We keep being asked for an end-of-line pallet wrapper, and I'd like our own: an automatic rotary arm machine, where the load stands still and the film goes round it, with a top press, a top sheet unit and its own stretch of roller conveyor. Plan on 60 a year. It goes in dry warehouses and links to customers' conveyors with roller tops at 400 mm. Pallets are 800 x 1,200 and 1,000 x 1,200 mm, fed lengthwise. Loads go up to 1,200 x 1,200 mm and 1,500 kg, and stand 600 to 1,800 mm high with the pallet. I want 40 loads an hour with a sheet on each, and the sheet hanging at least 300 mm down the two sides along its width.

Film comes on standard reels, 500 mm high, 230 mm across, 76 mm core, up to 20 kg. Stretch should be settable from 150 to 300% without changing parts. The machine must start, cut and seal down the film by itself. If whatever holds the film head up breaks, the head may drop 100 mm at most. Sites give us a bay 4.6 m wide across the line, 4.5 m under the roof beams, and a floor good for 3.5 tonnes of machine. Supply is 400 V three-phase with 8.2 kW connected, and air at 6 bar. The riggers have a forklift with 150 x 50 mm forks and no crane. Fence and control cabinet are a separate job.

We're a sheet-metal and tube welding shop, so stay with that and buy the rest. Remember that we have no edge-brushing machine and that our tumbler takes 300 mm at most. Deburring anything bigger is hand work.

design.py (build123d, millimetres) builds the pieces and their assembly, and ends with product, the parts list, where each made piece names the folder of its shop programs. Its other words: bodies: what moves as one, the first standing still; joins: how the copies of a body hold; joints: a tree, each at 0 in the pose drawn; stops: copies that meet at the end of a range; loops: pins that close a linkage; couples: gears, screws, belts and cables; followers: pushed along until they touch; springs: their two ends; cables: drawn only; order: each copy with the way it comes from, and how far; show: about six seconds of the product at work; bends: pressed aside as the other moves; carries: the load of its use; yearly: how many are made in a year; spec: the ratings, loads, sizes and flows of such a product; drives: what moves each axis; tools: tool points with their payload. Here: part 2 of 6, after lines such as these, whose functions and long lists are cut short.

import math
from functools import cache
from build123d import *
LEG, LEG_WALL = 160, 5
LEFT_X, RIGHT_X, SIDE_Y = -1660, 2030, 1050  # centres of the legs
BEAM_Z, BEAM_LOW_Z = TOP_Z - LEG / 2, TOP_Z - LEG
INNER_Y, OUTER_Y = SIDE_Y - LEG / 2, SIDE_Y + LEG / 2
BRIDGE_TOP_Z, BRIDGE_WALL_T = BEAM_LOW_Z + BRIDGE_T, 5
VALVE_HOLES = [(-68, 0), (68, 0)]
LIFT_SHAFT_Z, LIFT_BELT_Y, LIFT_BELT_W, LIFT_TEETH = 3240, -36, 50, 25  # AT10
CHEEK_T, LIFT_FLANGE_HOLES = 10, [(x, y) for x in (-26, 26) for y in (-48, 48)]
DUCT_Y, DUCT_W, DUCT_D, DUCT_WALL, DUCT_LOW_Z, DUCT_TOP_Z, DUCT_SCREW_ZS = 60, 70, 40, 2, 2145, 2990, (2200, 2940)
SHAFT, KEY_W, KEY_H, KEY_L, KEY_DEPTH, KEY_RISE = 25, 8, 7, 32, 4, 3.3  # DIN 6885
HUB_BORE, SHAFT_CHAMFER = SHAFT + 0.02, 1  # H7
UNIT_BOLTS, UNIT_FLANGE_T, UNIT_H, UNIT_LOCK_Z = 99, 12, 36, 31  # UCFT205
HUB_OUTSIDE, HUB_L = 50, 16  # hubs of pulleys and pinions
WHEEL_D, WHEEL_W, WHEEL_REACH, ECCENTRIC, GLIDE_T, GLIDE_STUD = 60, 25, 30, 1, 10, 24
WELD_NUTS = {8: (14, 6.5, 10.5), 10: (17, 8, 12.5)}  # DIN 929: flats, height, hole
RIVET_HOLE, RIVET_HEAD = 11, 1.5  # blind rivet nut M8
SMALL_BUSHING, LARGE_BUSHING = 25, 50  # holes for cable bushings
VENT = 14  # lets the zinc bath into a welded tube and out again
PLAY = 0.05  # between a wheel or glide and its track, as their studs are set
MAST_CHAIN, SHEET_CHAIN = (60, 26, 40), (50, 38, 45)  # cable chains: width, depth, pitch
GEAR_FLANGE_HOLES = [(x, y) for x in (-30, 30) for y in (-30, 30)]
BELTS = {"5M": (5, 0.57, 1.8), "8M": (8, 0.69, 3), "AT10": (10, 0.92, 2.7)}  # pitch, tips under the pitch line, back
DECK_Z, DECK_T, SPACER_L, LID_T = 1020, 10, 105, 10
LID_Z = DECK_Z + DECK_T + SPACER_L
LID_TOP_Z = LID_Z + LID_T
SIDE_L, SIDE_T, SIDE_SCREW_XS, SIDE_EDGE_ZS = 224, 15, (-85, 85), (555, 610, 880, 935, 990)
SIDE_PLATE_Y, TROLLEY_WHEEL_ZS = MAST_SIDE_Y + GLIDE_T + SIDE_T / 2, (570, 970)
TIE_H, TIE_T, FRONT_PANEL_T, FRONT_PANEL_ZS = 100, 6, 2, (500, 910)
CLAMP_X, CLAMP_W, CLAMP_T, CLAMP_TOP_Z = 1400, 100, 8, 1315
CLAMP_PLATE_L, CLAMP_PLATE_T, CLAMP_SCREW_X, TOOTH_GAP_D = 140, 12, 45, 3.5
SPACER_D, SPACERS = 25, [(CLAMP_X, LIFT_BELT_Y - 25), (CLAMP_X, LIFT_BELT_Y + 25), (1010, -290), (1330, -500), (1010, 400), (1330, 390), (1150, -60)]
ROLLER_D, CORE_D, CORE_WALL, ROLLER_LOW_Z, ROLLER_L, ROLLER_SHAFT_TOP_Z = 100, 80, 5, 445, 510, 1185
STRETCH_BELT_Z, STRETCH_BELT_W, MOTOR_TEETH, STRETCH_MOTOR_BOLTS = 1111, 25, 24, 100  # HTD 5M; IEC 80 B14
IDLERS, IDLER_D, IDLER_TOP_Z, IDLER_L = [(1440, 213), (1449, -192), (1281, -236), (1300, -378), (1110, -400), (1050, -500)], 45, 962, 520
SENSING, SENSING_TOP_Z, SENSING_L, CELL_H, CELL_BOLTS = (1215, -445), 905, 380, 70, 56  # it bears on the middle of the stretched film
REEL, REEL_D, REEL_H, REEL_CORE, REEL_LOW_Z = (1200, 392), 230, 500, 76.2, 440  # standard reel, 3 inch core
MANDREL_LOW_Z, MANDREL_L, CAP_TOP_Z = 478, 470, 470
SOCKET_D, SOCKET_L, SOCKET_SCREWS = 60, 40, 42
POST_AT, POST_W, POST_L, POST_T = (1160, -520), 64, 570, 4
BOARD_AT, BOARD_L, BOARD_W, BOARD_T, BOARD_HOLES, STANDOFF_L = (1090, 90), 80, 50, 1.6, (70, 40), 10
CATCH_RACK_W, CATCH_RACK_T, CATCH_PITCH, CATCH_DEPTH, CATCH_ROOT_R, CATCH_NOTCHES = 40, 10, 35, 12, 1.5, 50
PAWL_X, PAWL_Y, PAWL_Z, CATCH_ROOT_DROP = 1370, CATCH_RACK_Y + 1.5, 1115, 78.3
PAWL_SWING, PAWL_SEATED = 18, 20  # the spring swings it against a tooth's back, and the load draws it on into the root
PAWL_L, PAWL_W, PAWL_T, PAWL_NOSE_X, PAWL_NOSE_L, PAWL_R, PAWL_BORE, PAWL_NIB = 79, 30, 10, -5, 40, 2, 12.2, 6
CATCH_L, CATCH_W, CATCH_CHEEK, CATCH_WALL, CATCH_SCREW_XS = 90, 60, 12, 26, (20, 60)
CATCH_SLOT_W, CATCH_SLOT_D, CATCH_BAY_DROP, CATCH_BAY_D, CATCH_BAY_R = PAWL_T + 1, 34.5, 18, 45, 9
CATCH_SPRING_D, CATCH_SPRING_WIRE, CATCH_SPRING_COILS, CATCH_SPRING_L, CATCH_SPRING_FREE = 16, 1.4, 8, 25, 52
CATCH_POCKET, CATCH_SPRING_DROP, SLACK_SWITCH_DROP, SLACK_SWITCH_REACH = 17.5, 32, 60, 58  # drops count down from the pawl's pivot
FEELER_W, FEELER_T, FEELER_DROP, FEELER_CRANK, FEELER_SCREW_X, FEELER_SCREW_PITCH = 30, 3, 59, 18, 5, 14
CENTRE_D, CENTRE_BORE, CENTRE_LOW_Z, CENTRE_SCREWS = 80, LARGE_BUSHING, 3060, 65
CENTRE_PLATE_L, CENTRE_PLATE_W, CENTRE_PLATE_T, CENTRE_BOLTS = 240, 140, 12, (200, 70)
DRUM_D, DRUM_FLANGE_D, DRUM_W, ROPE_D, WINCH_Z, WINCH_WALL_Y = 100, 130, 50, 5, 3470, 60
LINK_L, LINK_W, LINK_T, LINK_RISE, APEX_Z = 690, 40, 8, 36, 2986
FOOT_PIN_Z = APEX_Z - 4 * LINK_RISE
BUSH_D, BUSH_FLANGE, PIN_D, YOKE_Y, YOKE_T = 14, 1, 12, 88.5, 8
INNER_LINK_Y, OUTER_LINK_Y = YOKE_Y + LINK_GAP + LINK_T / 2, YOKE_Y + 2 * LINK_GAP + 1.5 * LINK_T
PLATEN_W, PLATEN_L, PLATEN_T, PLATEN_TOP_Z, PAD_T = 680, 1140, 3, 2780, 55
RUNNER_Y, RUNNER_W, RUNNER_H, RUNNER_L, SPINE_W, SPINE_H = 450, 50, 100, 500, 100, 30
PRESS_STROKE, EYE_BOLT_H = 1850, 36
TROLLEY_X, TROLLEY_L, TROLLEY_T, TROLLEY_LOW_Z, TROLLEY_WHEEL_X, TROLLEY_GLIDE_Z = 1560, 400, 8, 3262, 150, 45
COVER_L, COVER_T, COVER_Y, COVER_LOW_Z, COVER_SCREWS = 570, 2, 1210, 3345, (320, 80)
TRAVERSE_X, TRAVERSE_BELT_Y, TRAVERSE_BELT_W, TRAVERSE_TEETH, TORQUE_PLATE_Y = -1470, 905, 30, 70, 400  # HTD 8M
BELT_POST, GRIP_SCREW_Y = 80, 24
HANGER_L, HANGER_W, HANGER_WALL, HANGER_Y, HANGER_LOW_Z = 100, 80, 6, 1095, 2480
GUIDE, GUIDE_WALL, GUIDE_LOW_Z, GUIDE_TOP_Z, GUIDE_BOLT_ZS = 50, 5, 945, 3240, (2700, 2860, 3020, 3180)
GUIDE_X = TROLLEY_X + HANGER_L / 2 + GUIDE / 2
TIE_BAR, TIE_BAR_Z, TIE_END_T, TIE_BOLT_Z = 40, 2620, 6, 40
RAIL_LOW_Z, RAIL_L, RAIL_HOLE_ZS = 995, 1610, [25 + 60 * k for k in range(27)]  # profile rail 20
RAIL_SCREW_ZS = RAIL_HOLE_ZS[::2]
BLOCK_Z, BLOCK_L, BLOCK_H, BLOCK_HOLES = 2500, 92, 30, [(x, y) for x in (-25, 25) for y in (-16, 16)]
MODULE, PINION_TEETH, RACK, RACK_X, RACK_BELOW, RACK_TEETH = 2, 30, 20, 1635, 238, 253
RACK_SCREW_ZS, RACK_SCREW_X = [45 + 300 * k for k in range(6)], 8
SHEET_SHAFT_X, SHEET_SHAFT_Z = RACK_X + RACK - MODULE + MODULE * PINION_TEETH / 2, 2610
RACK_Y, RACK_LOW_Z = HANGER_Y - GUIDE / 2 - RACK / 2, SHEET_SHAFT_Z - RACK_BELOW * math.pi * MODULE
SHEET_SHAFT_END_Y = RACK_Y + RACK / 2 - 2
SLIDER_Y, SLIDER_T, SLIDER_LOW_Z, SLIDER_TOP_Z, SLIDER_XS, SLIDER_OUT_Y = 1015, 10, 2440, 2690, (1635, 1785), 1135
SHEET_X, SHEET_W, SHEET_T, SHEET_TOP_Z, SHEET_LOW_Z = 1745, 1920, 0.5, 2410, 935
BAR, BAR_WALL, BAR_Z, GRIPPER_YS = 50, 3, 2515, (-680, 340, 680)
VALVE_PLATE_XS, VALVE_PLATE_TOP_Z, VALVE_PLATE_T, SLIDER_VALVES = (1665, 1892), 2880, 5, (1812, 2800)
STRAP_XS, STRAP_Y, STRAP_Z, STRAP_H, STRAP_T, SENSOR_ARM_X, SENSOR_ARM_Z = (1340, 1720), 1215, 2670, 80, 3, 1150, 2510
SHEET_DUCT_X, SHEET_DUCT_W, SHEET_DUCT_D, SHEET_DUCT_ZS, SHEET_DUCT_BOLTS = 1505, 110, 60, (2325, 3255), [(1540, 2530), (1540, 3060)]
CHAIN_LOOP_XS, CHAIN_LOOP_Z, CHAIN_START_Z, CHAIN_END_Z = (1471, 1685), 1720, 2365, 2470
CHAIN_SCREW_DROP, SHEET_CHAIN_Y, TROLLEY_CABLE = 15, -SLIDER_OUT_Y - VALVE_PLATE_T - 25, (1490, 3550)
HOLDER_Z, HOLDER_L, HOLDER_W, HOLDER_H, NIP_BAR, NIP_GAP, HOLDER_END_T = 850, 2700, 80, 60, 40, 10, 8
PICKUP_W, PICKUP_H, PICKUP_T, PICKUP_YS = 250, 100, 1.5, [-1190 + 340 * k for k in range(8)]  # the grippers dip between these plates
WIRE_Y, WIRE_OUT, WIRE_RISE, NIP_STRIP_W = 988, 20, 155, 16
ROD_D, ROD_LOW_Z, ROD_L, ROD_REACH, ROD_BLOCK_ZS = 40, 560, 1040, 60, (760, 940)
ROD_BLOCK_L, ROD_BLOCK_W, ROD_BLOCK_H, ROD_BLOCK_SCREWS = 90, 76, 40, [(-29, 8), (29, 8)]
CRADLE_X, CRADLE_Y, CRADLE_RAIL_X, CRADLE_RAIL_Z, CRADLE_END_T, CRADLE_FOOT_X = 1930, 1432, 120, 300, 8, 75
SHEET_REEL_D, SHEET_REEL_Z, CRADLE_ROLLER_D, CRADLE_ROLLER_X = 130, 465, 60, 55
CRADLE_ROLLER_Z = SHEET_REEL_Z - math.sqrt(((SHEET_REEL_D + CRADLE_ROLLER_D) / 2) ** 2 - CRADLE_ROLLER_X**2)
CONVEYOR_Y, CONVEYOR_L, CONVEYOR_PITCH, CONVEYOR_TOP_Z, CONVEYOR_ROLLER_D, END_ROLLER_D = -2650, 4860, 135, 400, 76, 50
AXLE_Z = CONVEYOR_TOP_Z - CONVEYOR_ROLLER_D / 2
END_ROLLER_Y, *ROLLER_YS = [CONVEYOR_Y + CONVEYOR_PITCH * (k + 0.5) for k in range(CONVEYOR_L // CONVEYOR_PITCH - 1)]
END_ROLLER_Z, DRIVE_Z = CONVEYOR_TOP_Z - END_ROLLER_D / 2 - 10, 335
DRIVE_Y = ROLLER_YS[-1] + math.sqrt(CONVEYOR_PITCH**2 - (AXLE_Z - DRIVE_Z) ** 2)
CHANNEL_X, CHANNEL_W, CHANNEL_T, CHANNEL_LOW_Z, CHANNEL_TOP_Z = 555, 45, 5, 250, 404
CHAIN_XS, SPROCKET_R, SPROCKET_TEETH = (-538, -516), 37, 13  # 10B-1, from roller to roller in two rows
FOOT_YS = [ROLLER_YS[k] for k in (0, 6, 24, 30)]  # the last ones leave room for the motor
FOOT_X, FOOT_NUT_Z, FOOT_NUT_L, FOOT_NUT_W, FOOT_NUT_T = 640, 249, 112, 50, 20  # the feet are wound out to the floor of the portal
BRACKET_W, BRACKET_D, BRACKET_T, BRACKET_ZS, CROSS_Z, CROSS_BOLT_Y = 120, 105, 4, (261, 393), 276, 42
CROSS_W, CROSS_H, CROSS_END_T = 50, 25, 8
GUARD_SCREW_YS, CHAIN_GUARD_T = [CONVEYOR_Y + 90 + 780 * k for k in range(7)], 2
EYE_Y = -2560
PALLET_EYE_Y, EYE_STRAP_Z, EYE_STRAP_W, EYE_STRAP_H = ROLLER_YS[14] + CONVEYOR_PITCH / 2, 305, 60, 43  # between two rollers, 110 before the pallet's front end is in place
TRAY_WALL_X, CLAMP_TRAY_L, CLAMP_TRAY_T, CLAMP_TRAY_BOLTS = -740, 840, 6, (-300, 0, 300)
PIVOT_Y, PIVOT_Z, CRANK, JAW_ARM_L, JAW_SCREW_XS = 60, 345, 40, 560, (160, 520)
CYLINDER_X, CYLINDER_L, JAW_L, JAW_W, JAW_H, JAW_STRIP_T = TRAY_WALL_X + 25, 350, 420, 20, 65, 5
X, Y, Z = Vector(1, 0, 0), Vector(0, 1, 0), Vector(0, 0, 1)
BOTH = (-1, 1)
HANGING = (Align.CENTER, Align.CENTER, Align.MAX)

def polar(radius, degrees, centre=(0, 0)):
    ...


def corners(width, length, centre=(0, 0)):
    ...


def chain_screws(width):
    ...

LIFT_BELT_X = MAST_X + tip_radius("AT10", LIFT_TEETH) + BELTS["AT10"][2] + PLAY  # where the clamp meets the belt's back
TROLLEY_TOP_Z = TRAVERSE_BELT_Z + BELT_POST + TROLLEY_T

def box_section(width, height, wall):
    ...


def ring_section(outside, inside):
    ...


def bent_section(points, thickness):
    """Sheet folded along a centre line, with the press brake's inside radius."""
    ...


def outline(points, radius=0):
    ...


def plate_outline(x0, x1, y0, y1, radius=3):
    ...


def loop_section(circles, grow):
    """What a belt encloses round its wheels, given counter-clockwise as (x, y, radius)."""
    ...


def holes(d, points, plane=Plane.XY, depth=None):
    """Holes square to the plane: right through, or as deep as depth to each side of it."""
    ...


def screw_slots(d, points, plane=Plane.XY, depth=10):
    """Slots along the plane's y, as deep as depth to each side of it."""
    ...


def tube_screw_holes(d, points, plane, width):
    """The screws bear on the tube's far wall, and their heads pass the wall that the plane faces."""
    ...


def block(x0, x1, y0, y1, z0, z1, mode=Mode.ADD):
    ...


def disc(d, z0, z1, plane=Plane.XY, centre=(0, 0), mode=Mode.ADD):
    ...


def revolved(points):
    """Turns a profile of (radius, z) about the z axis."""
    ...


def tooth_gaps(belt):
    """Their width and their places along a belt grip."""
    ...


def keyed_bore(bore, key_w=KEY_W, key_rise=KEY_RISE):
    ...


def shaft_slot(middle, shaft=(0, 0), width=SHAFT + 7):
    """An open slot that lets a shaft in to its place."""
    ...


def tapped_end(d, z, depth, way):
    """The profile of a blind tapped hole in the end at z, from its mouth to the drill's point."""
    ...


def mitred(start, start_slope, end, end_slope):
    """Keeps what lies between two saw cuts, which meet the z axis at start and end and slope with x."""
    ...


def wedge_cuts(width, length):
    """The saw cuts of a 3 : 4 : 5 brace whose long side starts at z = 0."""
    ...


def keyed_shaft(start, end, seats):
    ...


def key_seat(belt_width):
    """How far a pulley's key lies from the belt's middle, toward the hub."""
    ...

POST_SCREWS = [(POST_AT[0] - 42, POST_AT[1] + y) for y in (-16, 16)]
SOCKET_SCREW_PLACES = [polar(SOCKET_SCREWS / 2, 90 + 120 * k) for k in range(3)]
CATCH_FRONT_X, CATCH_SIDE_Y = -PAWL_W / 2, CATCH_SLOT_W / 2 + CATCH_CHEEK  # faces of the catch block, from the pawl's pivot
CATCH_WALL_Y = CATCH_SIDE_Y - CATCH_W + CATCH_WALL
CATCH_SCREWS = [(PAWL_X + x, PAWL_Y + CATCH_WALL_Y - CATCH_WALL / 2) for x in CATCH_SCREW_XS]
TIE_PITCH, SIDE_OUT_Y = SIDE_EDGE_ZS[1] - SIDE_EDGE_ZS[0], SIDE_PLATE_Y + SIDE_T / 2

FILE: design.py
def make_trolley_tie():
    with BuildPart() as tie:
        extrude(plate_outline(-SIDE_OUT_Y, SIDE_OUT_Y, -TIE_H / 2, TIE_H / 2), amount=TIE_T)
        holes(6.6, corners(2 * SIDE_PLATE_Y, TIE_PITCH))
        with BuildSketch():
            with Locations((0, 12)):
                RectangleRounded(170, 50, 6)
            with Locations((-125, 12), (125, 12)):
                SlotOverall(50, 12, rotation=110)
        extrude(amount=TIE_T, mode=Mode.SUBTRACT)
    return tie.part


def make_front_panel():
    low, top = FRONT_PANEL_ZS
    with BuildPart() as panel:
        extrude(plate_outline(-SIDE_OUT_Y, SIDE_OUT_Y, 0, top - low, 8), amount=FRONT_PANEL_T)
        holes(6.6, [(side * SIDE_PLATE_Y, z - low) for side in BOTH for z in SIDE_EDGE_ZS[0:3:2]])
    return panel.part


CLAMP_SCREW_Y, CLAMP_Z = LIFT_BELT_W / 2 + 11, CLAMP_TOP_Z - CLAMP_PLATE_L / 2


def make_lift_bracket():
    mid = CLAMP_T / 2
    with BuildPart() as bracket:
        extrude(Plane.XZ * bent_section([(CLAMP_X - LIFT_BELT_X + 25, mid), (mid, mid), (mid, CLAMP_TOP_Z - LID_TOP_Z)], CLAMP_T), amount=CLAMP_W / 2, both=True)
        holes(11, [(CLAMP_X - LIFT_BELT_X, y - LIFT_BELT_Y) for _, y in SPACERS[:2]], depth=10)
        holes(6.6, corners(2 * CLAMP_SCREW_Y, 2 * CLAMP_SCREW_X, (0, CLAMP_Z - LID_TOP_Z)), Plane.YZ, 10)
    return bracket.part


LIFT_GRIP = (CLAMP_W, LIFT_BELT_W + 1, BELTS["AT10"][2] + 2 * PLAY, *tooth_gaps("AT10"))  # width, the belt's groove, the gaps for its teeth
TRAVERSE_GRIP = (2 * GRIP_SCREW_Y + 16, TRAVERSE_BELT_W + 1, BELTS["8M"][2] + 2 * PLAY, *tooth_gaps("8M"))


def belt_grip(width, groove_w, groove_d, gap_w, gap_xs, screw_y, hole):
    """Both ends of an open belt lie in the groove, each held by its teeth."""
    with BuildPart() as grip:
        Box(CLAMP_PLATE_L, width, CLAMP_PLATE_T, align=HANGING)
        Box(CLAMP_PLATE_L, groove_w, groove_d, align=HANGING, mode=Mode.SUBTRACT)
        with BuildSketch():
            with Locations(*[(x, 0) for x in gap_xs]):
                SlotCenterToCenter(groove_w, gap_w, rotation=90)
        extrude(amount=-groove_d - TOOTH_GAP_D, mode=Mode.SUBTRACT)
        holes(hole, corners(2 * CLAMP_SCREW_X, 2 * screw_y))
    return grip.part


def make_lift_belt_grip():
    return belt_grip(*LIFT_GRIP, CLAMP_SCREW_Y, 6)


CATCH_SLOPE = math.tan(math.radians(PAWL_SEATED))
CATCH_ROOT_Z = PAWL_Z - CATCH_ROOT_DROP  # of the notch that faces the pawl
FEELER_SCREWS = [(FEELER_SCREW_X, way * FEELER_SCREW_PITCH / 2 - FEELER_DROP) for way in BOTH]


def make_catch_rack():
    """Its teeth are flat on top, so that the load drives the slanting pawl into the root; y is height above the lowest root."""
    with BuildSketch() as notch:
        Polygon((-CATCH_DEPTH, 0), (0, 0), (0, CATCH_DEPTH / CATCH_SLOPE), align=None)
        fillet(notch.vertices().sort_by(Axis.X)[0], CATCH_ROOT_R)
    with BuildPart() as rack:
        with BuildSketch():
            add(plate_outline(-CATCH_RACK_W, 0, -CATCH_PITCH, (CATCH_NOTCHES + 1) * CATCH_PITCH))
            with Locations(*[(0, k * CATCH_PITCH) for k in range(CATCH_NOTCHES)]):
                add(notch.sketch, mode=Mode.SUBTRACT)
        extrude(amount=CATCH_RACK_T / 2, both=True)
    return rack.part


def make_catch_pawl():
    """Hangs plumb from its pivot; y is height. The spring sits over its lower nib; the upper nib and the square heel stop it on the slot's floor."""
    side = PAWL_W / 2
    nose = [(PAWL_NOSE_X, PAWL_NOSE_L - PAWL_L), (PAWL_NOSE_X, -PAWL_L), (side, (side - PAWL_NOSE_X) * CATCH_SLOPE - PAWL_L)]
    with BuildPart() as pawl:
        with BuildSketch():
            add(outline(nose + [(side, side), (-side / 2, side), (-side, side / 2), (-side, -side / 2)], PAWL_R))
            with Locations((side, -CATCH_SPRING_DROP), (CATCH_FRONT_X + CATCH_SLOT_D - PAWL_NIB, PAWL_NIB / 2 - CATCH_BAY_DROP)):
                SlotOverall(2 * PAWL_NIB, PAWL_NIB)
        extrude(amount=PAWL_T / 2, both=True)
        holes(PAWL_BORE, [(0, 0)])
        holes(5, FEELER_SCREWS)
    return pawl.part


def make_belt_feeler():
    """Reaches from the pawl's flank, on y = 0, across the smooth back of the belt."""
    mid, x = FEELER_T / 2, LIFT_BELT_X - PAWL_X + FEELER_T / 2
    reach = LIFT_BELT_Y + LIFT_BELT_W / 2 - PAWL_Y - PAWL_T / 2
    with BuildPart() as feeler:
        section = bent_section([(PAWL_W / 2, mid), (x + FEELER_CRANK, mid), (x, mid + FEELER_CRANK), (x, reach)], FEELER_T)
        extrude(Pos(0, 0, -FEELER_DROP) * section, amount=FEELER_W / 2, both=True)
        holes(5.5, FEELER_SCREWS, Plane.XZ)
    return feeler.part


def make_catch_block():
    """Screwed to both decks. The pawl hangs in its slot, and swings with the feeler in the bay below."""
    top, bottom, floor = LID_Z - PAWL_Z, DECK_Z + DECK_T - PAWL_Z, CATCH_FRONT_X + CATCH_BAY_D
    with BuildPart() as catch:
        block(CATCH_FRONT_X, CATCH_FRONT_X + CATCH_L, CATCH_SIDE_Y - CATCH_W, CATCH_SIDE_Y, bottom, top)
        bay = plate_outline(CATCH_WALL_Y, CATCH_SIDE_Y + 2 * CATCH_BAY_R, bottom - 2 * CATCH_BAY_R, -CATCH_BAY_DROP, CATCH_BAY_R)
        extrude(Plane.YZ.offset(CATCH_FRONT_X) * bay, amount=CATCH_BAY_D, mode=Mode.SUBTRACT)
        block(CATCH_FRONT_X, CATCH_FRONT_X + CATCH_SLOT_D, -CATCH_SLOT_W / 2, CATCH_SLOT_W / 2, bottom, top, Mode.SUBTRACT)
        holes(PIN_D, [(0, 0)], Plane.XZ)
        holes(CATCH_POCKET, [(0, -CATCH_SPRING_DROP)], Plane.YZ.offset(floor), PAWL_W / 2 + CATCH_SPRING_L - floor)
        holes(18, [(0, -SLACK_SWITCH_DROP)], Plane.YZ)  # M18 x 1
        for z in (bottom, top):
            holes(10, [(x - PAWL_X, y - PAWL_Y) for x, y in CATCH_SCREWS], Plane.XY.offset(z), 26)
    return catch.part


def make_catch_spring():
    with BuildPart() as spring:
        extrude(ring_section(CATCH_SPRING_D, CATCH_SPRING_D - 2 * CATCH_SPRING_WIRE), amount=CATCH_SPRING_L)
    return spring.part


ROLLER_SHAFT = (0, ROLLER_SHAFT_TOP_Z - ROLLER_LOW_Z, [STRETCH_BELT_Z - key_seat(STRETCH_BELT_W) - ROLLER_LOW_Z])
ROLLER_END_T, ROLLER_RIM_T = 20, 5


def make_roller_shaft():
    return keyed_shaft(*ROLLER_SHAFT)


def make_roller_end():
    bore, spigot, rim = SHAFT / 2 + 0.05, CORE_D / 2 - CORE_WALL - 0.15, CORE_D / 2
    with BuildPart() as end:
        revolved([(bore + 0.5, 0), (rim - 0.5, 0), (rim, 0.5), (rim, ROLLER_RIM_T), (spigot, ROLLER_RIM_T), (spigot, ROLLER_END_T - 1), (spigot - 1, ROLLER_END_T),
                  (bore + 0.5, ROLLER_END_T), (bore, ROLLER_END_T - 0.5), (bore, 0.5)])
    return end.part


def make_roller_core():
    with BuildPart() as core:
        extrude(ring_section(CORE_D, CORE_D - 2 * CORE_WALL), amount=ROLLER_L - 2 * ROLLER_RIM_T)
    return core.part


SLEEVE_WALL = (ROLLER_D - CORE_D) / 2 - 0.1  # leaves a glue line


def make_roller_sleeve():
    with BuildPart() as sleeve:
        extrude(ring_section(ROLLER_D, ROLLER_D - 2 * SLEEVE_WALL), amount=ROLLER_L)
    return sleeve.part


CLIP_T, CLIP_GROOVE_W, CLIP_GROOVE_D, AXLE_TAIL = 1.2, 1.3, 23.9, 8  # DIN 471, 25
IDLER_BEARING, REEL_BEARING = (25, 28.8, 37, 7), (25, 32, 47, 12)  # 6805, 6005: bore, inner ring, outside, width


def hanging_axle(top_z, roller_top_z, roller_l, tapped_below=False):
    """Hangs from its top face at z = 0, with a circlip groove at each end of its roller."""
    r, groove, first = SHAFT / 2, CLIP_GROOVE_D / 2, roller_top_z - top_z
    end = first - roller_l - AXLE_TAIL
    grooves = [point for z in (first - roller_l - CLIP_GROOVE_W, first) for point in ((r, z), (groove, z), (groove, z + CLIP_GROOVE_W), (r, z + CLIP_GROOVE_W))]
    foot = tapped_end(12, end, 30, 1)[::-1] if tapped_below else [(0, end)]
    with BuildPart() as axle:
        revolved(foot + [(r - 1, end), (r, end + 1)] + grooves + [(r, -0.5), (r - 0.5, 0)] + tapped_end(12, 0, 32, -1))
    return axle.part


def make_idler_axle():
    return hanging_axle(DECK_Z, IDLER_TOP_Z, IDLER_L)


def make_sensing_axle():
    return hanging_axle(DECK_Z - CELL_H, SENSING_TOP_Z, SENSING_L)


def make_reel_axle():
    return hanging_axle(DECK_Z, MANDREL_LOW_Z + MANDREL_L, MANDREL_L, tapped_below=True)


def make_axle_socket():
    """Takes the reel's swinging weight off the bolt of its axle."""
    bore, r = SHAFT / 2 + 0.02, SOCKET_D / 2
    with BuildPart() as socket:
        revolved([(bore + 0.5, 0), (bore, -0.5), (bore, 1 - SOCKET_L), (bore + 1, -SOCKET_L), (r - 1, -SOCKET_L), (r, 1 - SOCKET_L), (r, -0.5), (r - 0.5, 0)])
        holes(8, SOCKET_SCREW_PLACES, depth=22)
    return socket.part


def bearing_tube(d, bore, length, bearing):
    """A tube with a bearing seat in each end."""
    seat, width = (bearing[2] - 0.02) / 2, bearing[3]  # N7
    end = [(bore / 2, width), (seat, width), (seat, 0.5), (seat + 0.5, 0), (d / 2 - 0.5, 0), (d / 2, 0.5)]
    with BuildPart() as tube:
        revolved(end + [(r, length - z) for r, z in reversed(end)])
    return tube.part


IDLER_BORE, MANDREL_D, MANDREL_BORE = 35, 76, 44


def make_idler_roller():
    return bearing_tube(IDLER_D, IDLER_BORE, IDLER_L, IDLER_BEARING)


def make_sensing_roller():
    return bearing_tube(IDLER_D, IDLER_BORE, SENSING_L, IDLER_BEARING)


def make_reel_mandrel():
    return bearing_tube(MANDREL_D, MANDREL_BORE, MANDREL_L, REEL_BEARING)


CAP_D, CAP_FLANGE_T, CAP_FLOOR_T = 110, 8, 10


def make_reel_cap():
    """Carries the reel and brakes it lightly. The reel's drag turns the thumb screw in its recess tight."""
    top, boss = CAP_TOP_Z - REEL_LOW_Z, MANDREL_D / 2 - 1
    with BuildPart() as cap:
        revolved([(6.5, top), (6.5, top - CAP_FLOOR_T), (28, top - CAP_FLOOR_T), (28, -CAP_FLANGE_T), (CAP_D / 2 - 1, -CAP_FLANGE_T), (CAP_D / 2, 1 - CAP_FLANGE_T), (CAP_D / 2, 0), (boss, 0), (boss, top - 4), (boss - 4, top)])
    return cap.part


POST_EYE_ZS = (-150, -430)


def make_sensor_post():
    """Hangs at the film's exit and carries the film break sensors."""
    mid = POST_T / 2
    with BuildPart() as post:
        extrude(Plane.XZ * bent_section([(-60, -mid), (-mid, -mid), (-mid, -POST_L)], POST_T), amount=POST_W / 2, both=True)
        holes(9, [(x - POST_AT[0], y - POST_AT[1]) for x, y in POST_SCREWS], depth=10)
        holes(18, [(10, z) for z in POST_EYE_ZS], Plane.YZ, 10)  # M18 x 1
    return post.part


def make_amplifier_board():
    with BuildPart() as board:
        extrude(plate_outline(-BOARD_L / 2, BOARD_L / 2, -BOARD_W / 2, BOARD_W / 2, 0), amount=BOARD_T)
        holes(3.2, corners(*BOARD_HOLES))
    return board.part


# Top press

CENTRE_L = BRIDGE_TOP_Z + CENTRE_PLATE_T - 5 - CENTRE_LOW_Z
CENTRE_SCREW_PLACES = [polar(CENTRE_SCREWS / 2, 45 + 90 * k) for k in range(4)]


def make_centre_tube():
    """Stands still inside the slewing ring and carries the press; the rope runs through it"""
    with BuildPart() as tube:
        extrude(ring_section(CENTRE_D, CENTRE_BORE), amount=CENTRE_L)
        holes(8, CENTRE_SCREW_PLACES, depth=22)
    return tube.part


def make_centre_plate():
    with BuildPart() as plate:
        extrude(plate_outline(-CENTRE_PLATE_L / 2, CENTRE_PLATE_L / 2, -CENTRE_PLATE_W / 2, CENTRE_PLATE_W / 2, 10), amount=CENTRE_PLATE_T)
        holes(CENTRE_D + 0.4, [(0, 0)])
        holes(13.5, corners(*CENTRE_BOLTS))
    return plate.part


def make_winch_wall():
    with BuildPart() as wall:
        extrude(plate_outline(-60, 60, BRIDGE_TOP_Z + CENTRE_PLATE_T - WINCH_Z, 55), amount=CHEEK_T)
        shaft_slot((0, 40))
        holes(9, GEAR_FLANGE_HOLES)
    return wall.part


DRUM_RIM_T = 6
DRUM_END = DRUM_W / 2 + DRUM_RIM_T


def make_winch_drum():
    barrel, rim, hub = DRUM_D / 2, DRUM_FLANGE_D / 2, HUB_OUTSIDE / 2
    with BuildPart() as drum:
        revolved([(0, -DRUM_END - HUB_L), (hub - 1, -DRUM_END - HUB_L), (hub, 1 - DRUM_END - HUB_L), (hub, -DRUM_END), (rim, -DRUM_END), (rim, -DRUM_W / 2), (barrel, -DRUM_W / 2),
                  (barrel, DRUM_W / 2), (rim, DRUM_W / 2), (rim, DRUM_END), (0, DRUM_END)])
        keyed_bore(HUB_BORE)
        disc(8, 0, hub, Plane.YZ, (0, -DRUM_END - HUB_L / 2), Mode.SUBTRACT)
        holes(6.5, [(0, barrel + 6)], Plane.XY.offset(-DRUM_END), DRUM_RIM_T + 1)  # the rope's end passes out here
    return drum.part


def yoke(length, reach):
    """A fork on z = 0 whose cheeks carry the pantograph's pins at reach."""
    mid, side, root = YOKE_T / 2, YOKE_Y - YOKE_T / 2, 3 * YOKE_T
    with BuildPart() as fork:
        extrude(Plane.YZ * bent_section([(-side, reach + 25), (-side, mid), (side, mid), (side, reach + 25)], YOKE_T), amount=length / 2, both=True)
        for way in BOTH:
            extrude(Plane.XZ * outline([(way * length / 2, root), (way * length, root), (way * length, reach + 25), (way * 40, reach + 25)]), amount=YOKE_Y, both=True, mode=Mode.SUBTRACT)
        holes(10, [(0, reach)], Plane.XZ)
    return fork.part


def make_head_yoke():
    with BuildPart() as head:
        add(yoke(280, CENTRE_LOW_Z - APEX_Z))
        holes(9, CENTRE_SCREW_PLACES)
        holes(BUSH_D, [(0, 0)])  # a bush guides the rope
    return head.part


def make_foot_yoke():
    with BuildPart() as foot:
        add(yoke(SPINE_W - 10, FOOT_PIN_Z - PLATEN_TOP_Z - SPINE_H))
        holes(8, [(0, 0)])
    return foot.part


def link(halves, bushed, tapped):
    with BuildPart() as bar:
        with BuildSketch():
            with Locations((halves * LINK_L / 2, 0)):
                SlotCenterToCenter(halves * LINK_L, LINK_W)
        extrude(amount=LINK_T / 2, both=True)
        for d, joints in ((BUSH_D, bushed), (10, tapped)):
            if joints:
                holes(d, [(k * LINK_L, 0) for k in joints])
    return bar.part


def make_short_inner_link():
    return link(1, [0], [1])


def make_long_inner_link():
    return link(2, [], [0, 1, 2])


def make_short_outer_link():
    return link(1, [0, 1], [])


def make_long_outer_link():
    return link(2, [0, 1, 2], [])


INNER_TUBE, OUTER_TUBE = (30, 2, INNER_LINK_Y - LINK_T / 2), (20, 2, OUTER_LINK_Y - LINK_T / 2)  # outside, wall, half the length


def round_tube(d, wall, half):
    with BuildPart() as tube:
        extrude(ring_section(d, d - 2 * wall), amount=half, both=True)
    return tube.part


def make_inner_link_tube():
    return round_tube(*INNER_TUBE)


def make_outer_link_tube():
    return round_tube(*OUTER_TUBE)


def make_platen():
    with BuildPart() as platen:
        extrude(plate_outline(-PLATEN_W / 2, PLATEN_W / 2, -PLATEN_L / 2, PLATEN_L / 2), amount=PLATEN_T)
    return platen.part


def make_platen_pad():
    with BuildPart() as pad:
        Box(PLATEN_W, PAD_T, PLATEN_L)
    return pad.part


def make_platen_runner():
    with BuildPart() as runner:
        extrude(box_section(RUNNER_W, RUNNER_H, 2), amount=RUNNER_L / 2, both=True)
    return runner.part


def make_platen_spine():
    with BuildPart() as spine:
        extrude(box_section(SPINE_W, SPINE_H, 3), amount=RUNNER_Y - RUNNER_W / 2, both=True)
        holes(13, [(0, 0)], Plane.XZ.offset(SPINE_H / 2), 6)  # clears the eye bolt
    return spine.part


# Top sheet unit; the trolley's pieces are drawn about the beam's axis, with its outer face toward -y

TROLLEY_WHEELS = corners(2 * TROLLEY_WHEEL_X, LEG + WHEEL_D + 2 * PLAY)
TROLLEY_GLIDES = corners(2 * TROLLEY_WHEEL_X, 2 * TROLLEY_GLIDE_Z)


def make_trolley_frame():
    web, low, top = -LEG / 2 - GLIDE_T - TROLLEY_T / 2, TROLLEY_LOW_Z + TROLLEY_T / 2 - BEAM_Z, TROLLEY_TOP_Z - TROLLEY_T / 2 - BEAM_Z
    with BuildPart() as frame:
        section = bent_section([(15, low), (web, low), (web, top), (SIDE_Y - TRAVERSE_BELT_Y + BELT_POST / 2 + 5, top)], TROLLEY_T)
        extrude(Plane.YZ * section, amount=TROLLEY_L / 2, both=True)
        holes(12.5, [(x + ECCENTRIC, z) for x, z in TROLLEY_WHEELS], Plane.XZ)
        holes(8, TROLLEY_GLIDES, Plane.XZ)
        holes(SMALL_BUSHING, [(TROLLEY_CABLE[0] - TROLLEY_X, TROLLEY_CABLE[1] - BEAM_Z)], Plane.XZ)
        holes(6, corners(*COVER_SCREWS), Plane.XY.offset(top), 10)
    return frame.part


def make_trolley_cover():
    front, top = SIDE_Y - COVER_Y + COVER_T / 2, TROLLEY_TOP_Z + COVER_T / 2 - BEAM_Z
    with BuildPart() as cover:
        extrude(Plane.YZ * bent_section([(front, COVER_LOW_Z - BEAM_Z), (front, top), (LEG / 2 + 20, top)], COVER_T), amount=COVER_L / 2, both=True)
        holes(6.6, corners(*COVER_SCREWS), Plane.XY.offset(top), 10)
    return cover.part


def make_belt_post():
    with BuildPart() as post:
        extrude(box_section(BELT_POST, BELT_POST, 6), amount=CLAMP_PLATE_L / 2, both=True)
        holes(6, corners(2 * GRIP_SCREW_Y, 2 * CLAMP_SCREW_X), Plane.XZ.offset(BELT_POST / 2), 8)
    return post.part


def make_traverse_belt_grip():
    return belt_grip(*TRAVERSE_GRIP, GRIP_SCREW_Y, 6.6)


TRAVERSE_SHAFT = (4 - INNER_Y, INNER_Y - 4, [key_seat(TRAVERSE_BELT_W) - TRAVERSE_BELT_Y, TORQUE_PLATE_Y + 90, TRAVERSE_BELT_Y - key_seat(TRAVERSE_BELT_W)])


def make_traverse_shaft():
    return keyed_shaft(*TRAVERSE_SHAFT)


def hanger(side):
    """The blue post under a trolley; the front one also carries the cable duct."""
    with BuildPart() as post:
        extrude(box_section(HANGER_L, HANGER_W, HANGER_WALL), amount=TROLLEY_LOW_Z - HANGER_LOW_Z)
        holes(6, [(0, z - HANGER_LOW_Z) for z in GUIDE_BOLT_ZS], Plane.YZ.offset(HANGER_L / 2), 8)
        holes(6, [(0, TIE_BAR_Z + way * TIE_BOLT_Z - HANGER_LOW_Z) for way in BOTH], Plane.XZ.offset(side * HANGER_W / 2), 8)
        if side < 0:
            holes(6, [(x - TROLLEY_X, z - HANGER_LOW_Z) for x, z in SHEET_DUCT_BOLTS], Plane.XZ.offset(HANGER_W / 2), 8)
    return post.part


def make_front_hanger():
    return hanger(-1)


def make_rear_hanger():
    return hanger(1)


HANGER_BRACE = (100, 60, 3, 240)  # section, wall and long side


def make_hanger_brace():
    width, height, wall, length = HANGER_BRACE
    with BuildPart() as brace:
        extrude(box_section(width, height, wall), amount=length)
        mitred(*wedge_cuts(width, length))
    return brace.part


def make_guide_bar():
    with BuildPart() as guide:
        extrude(box_section(GUIDE, GUIDE, GUIDE_WALL), amount=GUIDE_TOP_Z - GUIDE_LOW_Z)
        tube_screw_holes(6.6, [(0, z - GUIDE_LOW_Z) for z in GUIDE_BOLT_ZS], Plane.YZ, GUIDE)
        holes(5, [(0, RAIL_LOW_Z + z - GUIDE_LOW_Z) for z in RAIL_SCREW_ZS], Plane.YZ.offset(GUIDE / 2), 8)
        holes(5, [(RACK_X + RACK_SCREW_X - GUIDE_X, RACK_LOW_Z + z - GUIDE_LOW_Z) for z in RACK_SCREW_ZS], Plane.XZ)  # the rack goes on either side
    return guide.part


TIE_BAR_Y = HANGER_Y - HANGER_W / 2 - TIE_END_T


def make_tie_bar():
    with BuildPart() as bar:
        extrude(box_section(TIE_BAR, TIE_BAR, 3), amount=TIE_BAR_Y, both=True)
    return bar.part


def make_tie_bar_end():
    with BuildPart() as end:
        extrude(plate_outline(-28, 28, -TIE_BOLT_Z - 14, TIE_BOLT_Z + 14), amount=TIE_END_T)
        holes(6.6, [(0, way * TIE_BOLT_Z) for way in BOTH])
        holes(VENT, [(0, 0)])
    return end.part


def make_sheet_duct():
    with BuildPart() as duct:
        extrude(box_section(SHEET_DUCT_W, SHEET_DUCT_D, DUCT_WALL), amount=SHEET_DUCT_ZS[1] - SHEET_DUCT_ZS[0])
        tube_screw_holes(6.6, [(x - SHEET_DUCT_X, z - SHEET_DUCT_ZS[0]) for x, z in SHEET_DUCT_BOLTS], Plane.XZ, SHEET_DUCT_D)
        holes(5.5, [(y, CHAIN_START_Z - CHAIN_SCREW_DROP - SHEET_DUCT_ZS[0]) for y in chain_screws(SHEET_CHAIN[0])], Plane.YZ.offset(-SHEET_DUCT_W / 2), 5)
    return duct.part


def make_slider_cheek():
    """About the lift's cross shaft, with the holes of both the gearmotor and the bearing."""
    with BuildPart() as cheek:
        extrude(plate_outline(*(x - SHEET_SHAFT_X for x in SLIDER_XS), SLIDER_LOW_Z - SHEET_SHAFT_Z, SLIDER_TOP_Z - SHEET_SHAFT_Z, 10), amount=SLIDER_T / 2, both=True)
        holes(40, [(0, 0)])
        holes(9, GEAR_FLANGE_HOLES)
        holes(10, [(0, way * UNIT_BOLTS / 2) for way in BOTH])
        holes(VENT, [(SHEET_X - SHEET_SHAFT_X, BAR_Z - SHEET_SHAFT_Z)])
    return cheek.part


def make_block_plate():
    with BuildPart() as plate:
        extrude(plate_outline(1 - BLOCK_L / 2, BLOCK_L / 2 - 1, SLIDER_Y + SLIDER_T - HANGER_Y, SLIDER_OUT_Y - HANGER_Y), amount=SLIDER_T)
        holes(5.5, BLOCK_HOLES)
    return plate.part


def make_gripper_bar():
    with BuildPart() as bar:
        extrude(box_section(BAR, BAR, BAR_WALL), amount=SLIDER_Y, both=True)
        tube_screw_holes(6.6, [(0, y + way * 14) for y in GRIPPER_YS for way in BOTH], Plane.XZ, BAR)
    return bar.part


def make_valve_plate():
    with BuildPart() as plate:
        left, right = (x - SLIDER_VALVES[0] for x in VALVE_PLATE_XS)
        low, top = SLIDER_LOW_Z - SLIDER_VALVES[1], VALVE_PLATE_TOP_Z - SLIDER_VALVES[1]
        extrude(outline([(left, low), (left + 90, low), (left + 90, -200), (right, -110), (right, top), (left, top)], 10), amount=VALVE_PLATE_T)
        shaft_slot((-40, 0), (SHEET_SHAFT_X - SLIDER_VALVES[0], SHEET_SHAFT_Z - SLIDER_VALVES[1]), 36)
        holes(5, VALVE_HOLES)
    return plate.part


def make_sensor_strap():
    """Reaches round the cable duct to the front height sensor."""
    reach, length = SLIDER_OUT_Y + VALVE_PLATE_T - STRAP_Y, STRAP_XS[1] - STRAP_XS[0]
    with BuildPart() as strap:
        extrude(bent_section([(0, 0), (0, reach + STRAP_T / 2), (-length, reach + STRAP_T / 2)], STRAP_T), amount=STRAP_H / 2, both=True)
        holes(6.6, [(15 - length, 0)], Plane.XZ)
    return strap.part


def make_sensor_arm():
    with BuildPart() as arm:
        extrude(plate_outline(-15, SLIDER_XS[0] - SENSOR_ARM_X, -20, 20), amount=SLIDER_T / 2, both=True)
        holes(6, [(0, 0)])
    return arm.part


SHEET_SHAFT = (-SHEET_SHAFT_END_Y, SHEET_SHAFT_END_Y, [KEY_L / 2 + 2 - SHEET_SHAFT_END_Y, 90 - SLIDER_Y, SHEET_SHAFT_END_Y - KEY_L / 2 - 2])


def make_sheet_shaft():
    return keyed_shaft(*SHEET_SHAFT)


BACKLASH, PINION_W = 0.15, 20


def pinion_blank(d):
    bore, hub = HUB_BORE / 2, HUB_OUTSIDE / 2
    with BuildPart() as blank:
        revolved([(bore + 0.5, -HUB_L), (hub - 1, -HUB_L), (hub, 1 - HUB_L), (hub, 0), (d / 2, 0), (d / 2, PINION_W), (bore + 0.5, PINION_W), (bore, PINION_W - 0.5), (bore, 0.5 - HUB_L)])
    return blank.part

def make_pinion():
    """Involute teeth at 20 degrees, one of them on +x; the hub lies below z = 0."""
    pitch_r = MODULE * PINION_TEETH / 2
    base_r, root_r, tip_r = pitch_r * math.cos(math.radians(20)), pitch_r - 1.25 * MODULE, pitch_r + MODULE

    def involute(r):
        pressure = math.acos(min(base_r / r, 1))
        return math.tan(pressure) - pressure

    def flank(r):
        return math.degrees((math.pi * MODULE - 2 * BACKLASH) / 4 / pitch_r + involute(pitch_r) - involute(r))

    radii = [base_r + (tip_r - base_r) * k / 4 for k in range(5)]
    with BuildSketch() as tooth:
        with BuildLine():
            for way in BOTH:
                Spline(*[polar(r, way * flank(r)) for r in radii])
                Line(polar(base_r, way * flank(base_r)), polar(root_r - 1, way * flank(base_r) * 1.15))
            ThreePointArc(polar(tip_r, -flank(tip_r)), (tip_r, 0), polar(tip_r, flank(tip_r)))
            Line(*[polar(root_r - 1, way * flank(base_r) * 1.15) for way in BOTH])
        make_face()
    with BuildPart() as pinion:
        add(pinion_blank(2 * root_r))
        with BuildSketch():
            with PolarLocations(0, PINION_TEETH):
                add(tooth.sketch)
        extrude(amount=PINION_W)
        keyed_bore(HUB_BORE)
        disc(8, 0, HUB_OUTSIDE / 2, Plane.YZ, (0, -HUB_L / 2), Mode.SUBTRACT)
    return pinion.part


HOLDER_X, NIP_X = SHEET_X + (NIP_GAP + HOLDER_W) / 2, SHEET_X - (NIP_GAP + NIP_BAR) / 2
NIP_Z = HOLDER_Z - (HOLDER_H - NIP_BAR) / 2
NIP_TOP_Z, PICKUP_SCREWS = NIP_Z + NIP_BAR / 2, [(0, -80), (0, 80)]
WIRE_SCREWS = [(0, side * (WIRE_Y + 25)) for side in BOTH]


def make_holder_beam():
    """Its z runs along the conveyor and its y points down."""
    with BuildPart() as beam:
        extrude(box_section(HOLDER_W, HOLDER_H, 5), amount=HOLDER_L / 2, both=True)
        holes(RIVET_HOLE, [(-rise, side * SIDE_Y + y) for side in BOTH for y, rise in ROD_BLOCK_SCREWS], Plane.YZ.offset(HOLDER_W / 2), 8)
    return beam.part


def make_nip_bar():
    with BuildPart() as bar:
        extrude(box_section(NIP_BAR, NIP_BAR, 5), amount=HOLDER_L / 2, both=True)
        holes(5, [(x, middle + y) for middle in PICKUP_YS for x, y in PICKUP_SCREWS] + WIRE_SCREWS, Plane.XZ.offset(NIP_BAR / 2), 6)
    return bar.part


def make_holder_end():
    with BuildPart() as end:
        extrude(plate_outline(NIP_X - NIP_BAR / 2 - 10 - HOLDER_X, HOLDER_W / 2 + 10, -HOLDER_H / 2 - 15, 115, 12), amount=HOLDER_END_T / 2, both=True)
        holes(VENT, [(0, 0), (NIP_X - HOLDER_X, NIP_Z - HOLDER_Z)])
    return end.part


def make_pickup_plate():
    """The film's cut edge falls over its top, and so stands ready in the grippers' line."""
    mid = PICKUP_T / 2
    face = SHEET_X - NIP_X - 1 - mid
    with BuildPart() as plate:
        section = bent_section([(-12, mid), (face, mid), (face, PICKUP_H - 20), (face - 8, PICKUP_H)], PICKUP_T)
        extrude(Plane.XZ * section, amount=PICKUP_W / 2, both=True)
        holes(5.5, PICKUP_SCREWS, depth=5)
    return plate.part


def make_holder_rod():
    with BuildPart() as rod:
        disc(ROD_D, 0, ROD_L)
    return rod.part


ROD_BORE, ROD_SET_Z, ROD_FOOT_X = ROD_D + 0.2, -9, ROD_REACH - RIVET_HEAD


def make_rod_block():
    """Its foot toward +x is screwed to rivet nuts in a leg or in the holder; a set screw locks the rod."""
    with BuildPart() as clamp:
        block(ROD_FOOT_X - ROD_BLOCK_L, ROD_FOOT_X, -ROD_BLOCK_W / 2, ROD_BLOCK_W / 2, -ROD_BLOCK_H / 2, ROD_BLOCK_H / 2)
        holes(ROD_BORE, [(0, 0)])
        holes(9, ROD_BLOCK_SCREWS, Plane.YZ)
        disc(8, 0, ROD_BLOCK_W / 2, Plane.XZ, (0, ROD_SET_Z), Mode.SUBTRACT)
    return clamp.part


def make_cradle_end():
    with BuildPart() as end:
        extrude(outline([(-150, -60), (150, -60), (150, 85), (75, 125), (-75, 125), (-150, 85)], 10), amount=CRADLE_END_T / 2, both=True)
        holes(11, [(way * CRADLE_ROLLER_X, CRADLE_ROLLER_Z - CRADLE_RAIL_Z) for way in BOTH])
    return end.part


def make_reel_stop():
    """Stands up between the rollers at the reel's end, and keeps out wider reels."""
    half = [(CRADLE_RAIL_X - 20, -40), (CRADLE_RAIL_X - 20, 40), (18, 40), (18, 150)]
    with BuildPart() as stop:
        extrude(outline(half + [(-x, y) for x, y in reversed(half)], 3), amount=CRADLE_END_T / 2, both=True)
    return stop.part


def make_cradle_rail():
    with BuildPart() as rail:
        extrude(box_section(40, 100, 3), amount=CRADLE_Y, both=True)
    return rail.part


def make_cradle_foot_plate():
    with BuildPart() as plate:
        extrude(plate_outline(20 - CRADLE_RAIL_X, CRADLE_RAIL_X - 20, -FOOT_NUT_W / 2, FOOT_NUT_W / 2), amount=FOOT_NUT_T)
        holes(16, [(way * CRADLE_FOOT_X, 0) for way in BOTH])
    return plate.part


# Conveyor

CHANNEL_OUT_X = CHANNEL_X + CHANNEL_T
CROSS_BOLTS = [(y + way * CROSS_BOLT_Y, CROSS_Z) for y in FOOT_YS for way in BOTH]
EYE_STRAP_SCREWS = [(PALLET_EYE_Y + way * 18, EYE_STRAP_Z - 27) for way in BOTH]


def channel(side):
    """Its web lies on x = 0 with the flanges outward; y and z are the machine's."""
    mid = side * CHANNEL_T / 2
    low, top = CHANNEL_LOW_Z + CHANNEL_T / 2, CHANNEL_TOP_Z - CHANNEL_T / 2
    with BuildPart() as rail:
        section = bent_section([(side * CHANNEL_W, low), (mid, low), (mid, top), (side * CHANNEL_W, top)], CHANNEL_T)
        extrude(Plane.XZ.offset(-CONVEYOR_Y) * section, amount=CONVEYOR_L, dir=Y)
        holes(11, [(y, AXLE_Z) for y in ROLLER_YS] + [(END_ROLLER_Y, END_ROLLER_Z)], Plane.YZ)
        holes(9, CROSS_BOLTS, Plane.YZ)
        holes(5.5, EYE_STRAP_SCREWS, Plane.YZ)
        holes(40, [(DRIVE_Y, DRIVE_Z)], Plane.YZ)
        flange_x = side * (CHANNEL_W - 15)
        holes(5, [(flange_x, EYE_Y)], Plane.XY.offset(CHANNEL_TOP_Z), 8)
        if side > 0:
            holes(9, [(DRIVE_Y + y, DRIVE_Z + z) for y, z in GEAR_FLANGE_HOLES], Plane.YZ)
        else:
            holes(11, [(DRIVE_Y + way * UNIT_BOLTS / 2, DRIVE_Z) for way in BOTH], Plane.YZ)
            holes(5, [(flange_x, y) for y in GUARD_SCREW_YS[1:]], Plane.XY.offset(CHANNEL_TOP_Z), 8)
            holes(11, [(flange_x, y) for y in CLAMP_TRAY_BOLTS], Plane.XY.offset(CHANNEL_LOW_Z), 8)
    return rail.part


def make_left_channel():
    return channel(-1)


def make_right_channel():
    return channel(1)


def make_chain_guard():
    """Covers the chain and closes the left channel; the foot brackets stand out through its notches."""
    side, top = -CHANNEL_W - CHAIN_GUARD_T / 2 - 2, CHANNEL_TOP_Z + CHAIN_GUARD_T / 2
    with BuildPart() as guard:
        section = bent_section([(side, CHANNEL_LOW_Z + 2), (side, top), (50, top)], CHAIN_GUARD_T)
        extrude(Plane.XZ.offset(-CONVEYOR_Y) * section, amount=CONVEYOR_L, dir=Y)
        for y in FOOT_YS:
            block(side - 5, side + 5, y - BRACKET_W / 2 - 3, y + BRACKET_W / 2 + 3, CHANNEL_LOW_Z, BRACKET_ZS[1] + 2, Mode.SUBTRACT)
        first, *others = [(15 - CHANNEL_W, y) for y in GUARD_SCREW_YS]
        holes(5.5, [first], Plane.XY.offset(top), 5)  # places the guard along the channel
        screw_slots(5.5, others, Plane.XY.offset(top))
    return guard.part


def make_cross_tie():
    with BuildPart() as tie:
        extrude(box_section(CROSS_W, CROSS_H, 2), amount=CHANNEL_X - CROSS_END_T, both=True)
    return tie.part


def make_cross_tie_end():
    with BuildPart() as end:
        extrude(plate_outline(-CROSS_BOLT_Y - 14, CROSS_BOLT_Y + 14, -18, 18), amount=CROSS_END_T)
        holes(8, [(way * CROSS_BOLT_Y, 0) for way in BOTH])
        holes(VENT, [(0, 0)])
    return end.part


def make_eye_strap():
    """Reaches from channel to channel under the rollers and carries the pallet eye; its top lies on z = 0."""
    x, mid = CHANNEL_X - CHANNEL_T / 2, -CHANNEL_T / 2
    with BuildPart() as strap:
        extrude(Plane.XZ * bent_section([(-x, -EYE_STRAP_H), (-x, mid), (x, mid), (x, -EYE_STRAP_H)], CHANNEL_T), amount=EYE_STRAP_W / 2, both=True)
        holes(18, [(0, 0)])  # M18 x 1
        holes(5, [(y - PALLET_EYE_Y, z - EYE_STRAP_Z) for y, z in EYE_STRAP_SCREWS], Plane.YZ)
    return strap.part


def make_foot_bracket():
    """Its back lies on a channel's web, at x = 0."""
    mid, side = BRACKET_T / 2, (BRACKET_W - BRACKET_T) / 2
    with BuildPart() as bracket:
        section = bent_section([(BRACKET_D, -side), (mid, -side), (mid, side), (BRACKET_D, side)], BRACKET_T)
        extrude(section, amount=BRACKET_ZS[1] - BRACKET_ZS[0], dir=Z)
        holes(9, [(way * CROSS_BOLT_Y, CROSS_Z - BRACKET_ZS[0]) for way in BOTH], Plane.YZ)
        holes(26, [(0, AXLE_Z - BRACKET_ZS[0])], Plane.YZ)  # clears a roller's bolt
    return bracket.part


def make_foot_nut():
    with BuildPart() as nut:
        extrude(plate_outline(-FOOT_NUT_W / 2, FOOT_NUT_W / 2, -FOOT_NUT_L / 2, FOOT_NUT_L / 2), amount=FOOT_NUT_T)
        holes(16, [(0, 0)])
    return nut.part


CONVEYOR_SHAFT = (-CHANNEL_OUT_X - UNIT_H - 2, CHANNEL_OUT_X + 152, [CHAIN_XS[0] + 10, CHANNEL_OUT_X + 90])


def make_conveyor_shaft():
    return keyed_shaft(*CONVEYOR_SHAFT)


# Film clamp and sealer

CYLINDER_PIN_Y, CYLINDER_Z = PIVOT_Y - CRANK + CYLINDER_L, PIVOT_Z - CRANK
CLAMP_VALVES = (-648, 0)


def make_clamp_tray():
    floor, wall = CHANNEL_LOW_Z - CLAMP_TRAY_T / 2, TRAY_WALL_X - CLAMP_TRAY_T / 2
    with BuildPart() as tray:
        extrude(Plane.XZ * bent_section([(-CHANNEL_OUT_X - 5, floor), (wall, floor), (wall, PIVOT_Z + 25)], CLAMP_TRAY_T), amount=CLAMP_TRAY_L / 2, both=True)
        holes(11, [(15 - CHANNEL_X - CHANNEL_W, y) for y in CLAMP_TRAY_BOLTS])
        holes(10, [(side * y, z) for side in BOTH for y, z in ((PIVOT_Y, PIVOT_Z), (CYLINDER_PIN_Y, CYLINDER_Z))], Plane.YZ)
        extrude(Plane.YZ.offset(wall) * plate_outline(-116, 116, CYLINDER_Z - 29, CYLINDER_Z + 13, 8), amount=CLAMP_TRAY_T, both=True, mode=Mode.SUBTRACT)  # clears the crank pins
        holes(5, [(CLAMP_VALVES[0] + y, CLAMP_VALVES[1] + x) for x, y in VALVE_HOLES])
    return tray.part


def make_jaw_arm():
    """A bell crank about its pivot."""
    with BuildPart() as arm:
        with BuildSketch() as shape:
            with Locations((JAW_ARM_L / 2, 0)):
                SlotCenterToCenter(JAW_ARM_L, 36)
            with Locations((-CRANK / 2, -CRANK / 2)):
                SlotCenterToCenter(CRANK * math.sqrt(2), 26, rotation=45)
        extrude(shape.sketch, amount=LINK_T / 2, both=True)
        holes(BUSH_D, [(0, 0)])
        holes(10, [(-CRANK, -CRANK)])
        holes(5, [(x, 0) for x in JAW_SCREW_XS])
    return arm.part


JAW_MID_X, JAW_TOP = sum(JAW_SCREW_XS) / 2, PIVOT_Y + 0.5  # raised, the seal bar presses 1 into the jaw's rubber strip


def make_clamp_jaw():
    with BuildPart() as jaw:
        Box(JAW_H, JAW_W, JAW_L)
        holes(5.5, [(JAW_H / 2 + JAW_STRIP_T - JAW_TOP, x - JAW_MID_X) for x in JAW_SCREW_XS], Plane.XZ)
    return jaw.part


def make_jaw_strip():
    with BuildPart() as strip:
        Box(JAW_STRIP_T, JAW_W, JAW_L)
    return strip.part


# Standard fasteners: the origin is the middle of the face that bears on the work, the shank points to -z

HEXAGONS = {6: (10, 4, 5.2), 8: (13, 5.3, 6.8), 10: (16, 6.4, 8.4), 12: (18, 7.5, 10.8), 16: (24, 10, 14.8)}  # flats, head, nut
SOCKETS = {3: (5.5, 2.5), 4: (7, 3), 5: (8.5, 4), 6: (10, 5), 8: (13, 6), 10: (16, 8), 12: (18, 10)}  # head, key
BUTTONS = {5: (9.5, 2.75, 3), 6: (10.5, 3.3, 4)}  # head, height, key


def hexagon(flats, z0, z1, mode=Mode.ADD):
    with BuildSketch(Plane.XY.offset(z0)) as section:
        RegularPolygon(flats / 2, 6, major_radius=False)
    extrude(section.sketch, amount=z1 - z0, mode=mode)


@cache
def make_bolt(d, length):
    with BuildPart() as bolt:
        disc(d, -length, 0)
        hexagon(HEXAGONS[d][0], 0, HEXAGONS[d][1])
    return bolt.part


def make_threaded_rod(d, length):
    with BuildPart() as rod:
        disc(d, -length, 0)
    return rod.part


@cache
def make_nut(d):
    with BuildPart() as nut:
        hexagon(HEXAGONS[d][0], 0, HEXAGONS[d][2])
        holes(d, [(0, 0)])
    return nut.part


@cache
def make_lock_nut(d):
    with BuildPart() as nut:
        add(make_nut(d))
        disc(0.9 * HEXAGONS[d][0], HEXAGONS[d][2], {6: 7, 8: 9.2, 10: 11.4, 12: 14.4, 16: 19.6}[d])
        holes(d, [(0, 0)])
    return nut.part


@cache
def make_thin_nut(d):
    with BuildPart() as nut:
        hexagon(HEXAGONS[d][0], 0, d / 2)
        holes(d, [(0, 0)])
    return nut.part


@cache
def make_weld_nut(d):
    flats, height, pilot = WELD_NUTS[d]
    with BuildPart() as nut:
        hexagon(flats, 0, height)
        disc(pilot - 0.2, -1, 0)
        holes(d, [(0, 0)])
    return nut.part


def make_rivet_nut():
    """The collar that its neck folds into behind the wall is left out"""
    with BuildPart() as nut:
        revolved([(4, -19), (RIVET_HOLE / 2 - 0.5, -19), (RIVET_HOLE / 2, -18.5), (RIVET_HOLE / 2, 0), (8, 0), (8, RIVET_HEAD), (4.5, RIVET_HEAD), (4.5, -11), (4, -11)])
    return nut.part


WASHER_T = 2.5


@cache
def make_washer(d):
    with BuildPart() as washer:
        extrude(ring_section(2 * d, d + 1), amount=WASHER_T)
    return washer.part


@cache
def make_cap_screw(d, length):
    with BuildPart() as screw:
        disc(d, -length, 0)
        disc(SOCKETS[d][0], 0, d)
        hexagon(SOCKETS[d][1], 0.45 * d, d, Mode.SUBTRACT)
    return screw.part


@cache
def make_button_screw(d, length):
    head, height, key = BUTTONS[d]
    with BuildPart() as screw:
        revolved([(0, -length), (d / 2, -length), (d / 2, 0), (head / 2, 0), (head / 2, 0.15 * height), (0.45 * head, 0.4 * height), (0.3 * head, height), (0, height)])
        hexagon(key, 0.4 * height, height, Mode.SUBTRACT)
    return screw.part


@cache
def make_set_screw(d, length):
    with BuildPart() as screw:
        revolved([(0, -length), (0.35 * d, -length), (d / 2, 0.15 * d - length), (d / 2, 0), (0, 0)])
        hexagon(d / 2, -0.4 * length, 0, Mode.SUBTRACT)
    return screw.part


@cache
def make_shoulder_screw(length):
    """ISO 7379; the origin is the step from shoulder to thread."""
    with BuildPart() as screw:
        revolved([(0, -16), (5, -16), (5, 0), (PIN_D / 2, 0), (PIN_D / 2, length), (9, length), (9, length + 9), (0, length + 9)])
        hexagon(6, length + 4, length + 9, Mode.SUBTRACT)
    return screw.part


def make_thumb_screw():
    with BuildPart() as screw:
        disc(12, -30, 0)
        disc(22, 0, 8)
        disc(40, 8, 22)
        holes(10, [polar(22, 60 * k) for k in range(6)])
    return screw.part


def make_eye_bolt():
    with BuildPart() as bolt:
        disc(8, -13, 0)
        disc(20, 0, 6)
        extrude(Plane.XZ * Pos(0, EYE_BOLT_H / 2) * ring_section(EYE_BOLT_H, 20), amount=4, both=True)
    return bolt.part


def make_key():
    """As it lies in a shaft along z, on the side of +x."""
    with BuildPart() as key:
        with BuildSketch(Plane.YZ.offset(SHAFT / 2 - KEY_DEPTH)):
            SlotOverall(KEY_L, KEY_W, rotation=90)
        extrude(amount=KEY_H)
    return key.part


def make_circlip():
    with BuildPart() as clip:
        extrude(ring_section(CLIP_GROOVE_D + 6, CLIP_GROOVE_D), amount=CLIP_T)
        block(-2.1, 2.1, -20, 0, 0, CLIP_T, Mode.SUBTRACT)
    return clip.part


def make_standoff():
    with BuildPart() as standoff:
        hexagon(5.5, 0, STANDOFF_L)
        disc(3, -6, 0)
        disc(3, 2, STANDOFF_L, mode=Mode.SUBTRACT)
    return standoff.part


# Bearings, wheels and buffers


def make_inner_ring(bearing):
    with BuildPart() as ring:
        extrude(ring_section(bearing[1], bearing[0]), amount=bearing[3])
    return ring.part


def make_outer_ring(bearing):
    with BuildPart() as ring:
        extrude(ring_section(bearing[2], bearing[1] + 0.1), amount=bearing[3])
    return ring.part


def make_bearing_housing():
    with BuildPart() as housing:
        for way in BOTH:
            extrude(loop_section([(0, 0, 34), (way * UNIT_BOLTS / 2, 0, 15)], 0), amount=UNIT_FLANGE_T, dir=Z)
        revolved([(0, 0), (32, 0), (32, UNIT_FLANGE_T), (30, 27), (0, 27)])
        holes(33.8, [(0, 0)])
        holes(11.5, [(way * UNIT_BOLTS / 2, 0) for way in BOTH])
    return housing.part


def make_bearing_insert():
    with BuildPart() as insert:
        extrude(Pos(0, 0, 2) * ring_section(33.7, SHAFT), amount=UNIT_H - 2)
        disc(6, 0, 20, Plane.XZ, (0, UNIT_LOCK_Z), Mode.SUBTRACT)
    return insert.part


def make_bush():
    """The sleeve stands on z = 0, its flange lies below."""
    with BuildPart() as bush:
        disc(BUSH_D, 0, LINK_T)
        disc(20, -BUSH_FLANGE, 0)
        holes(PIN_D + 0.06, [(0, 0)])
    return bush.part
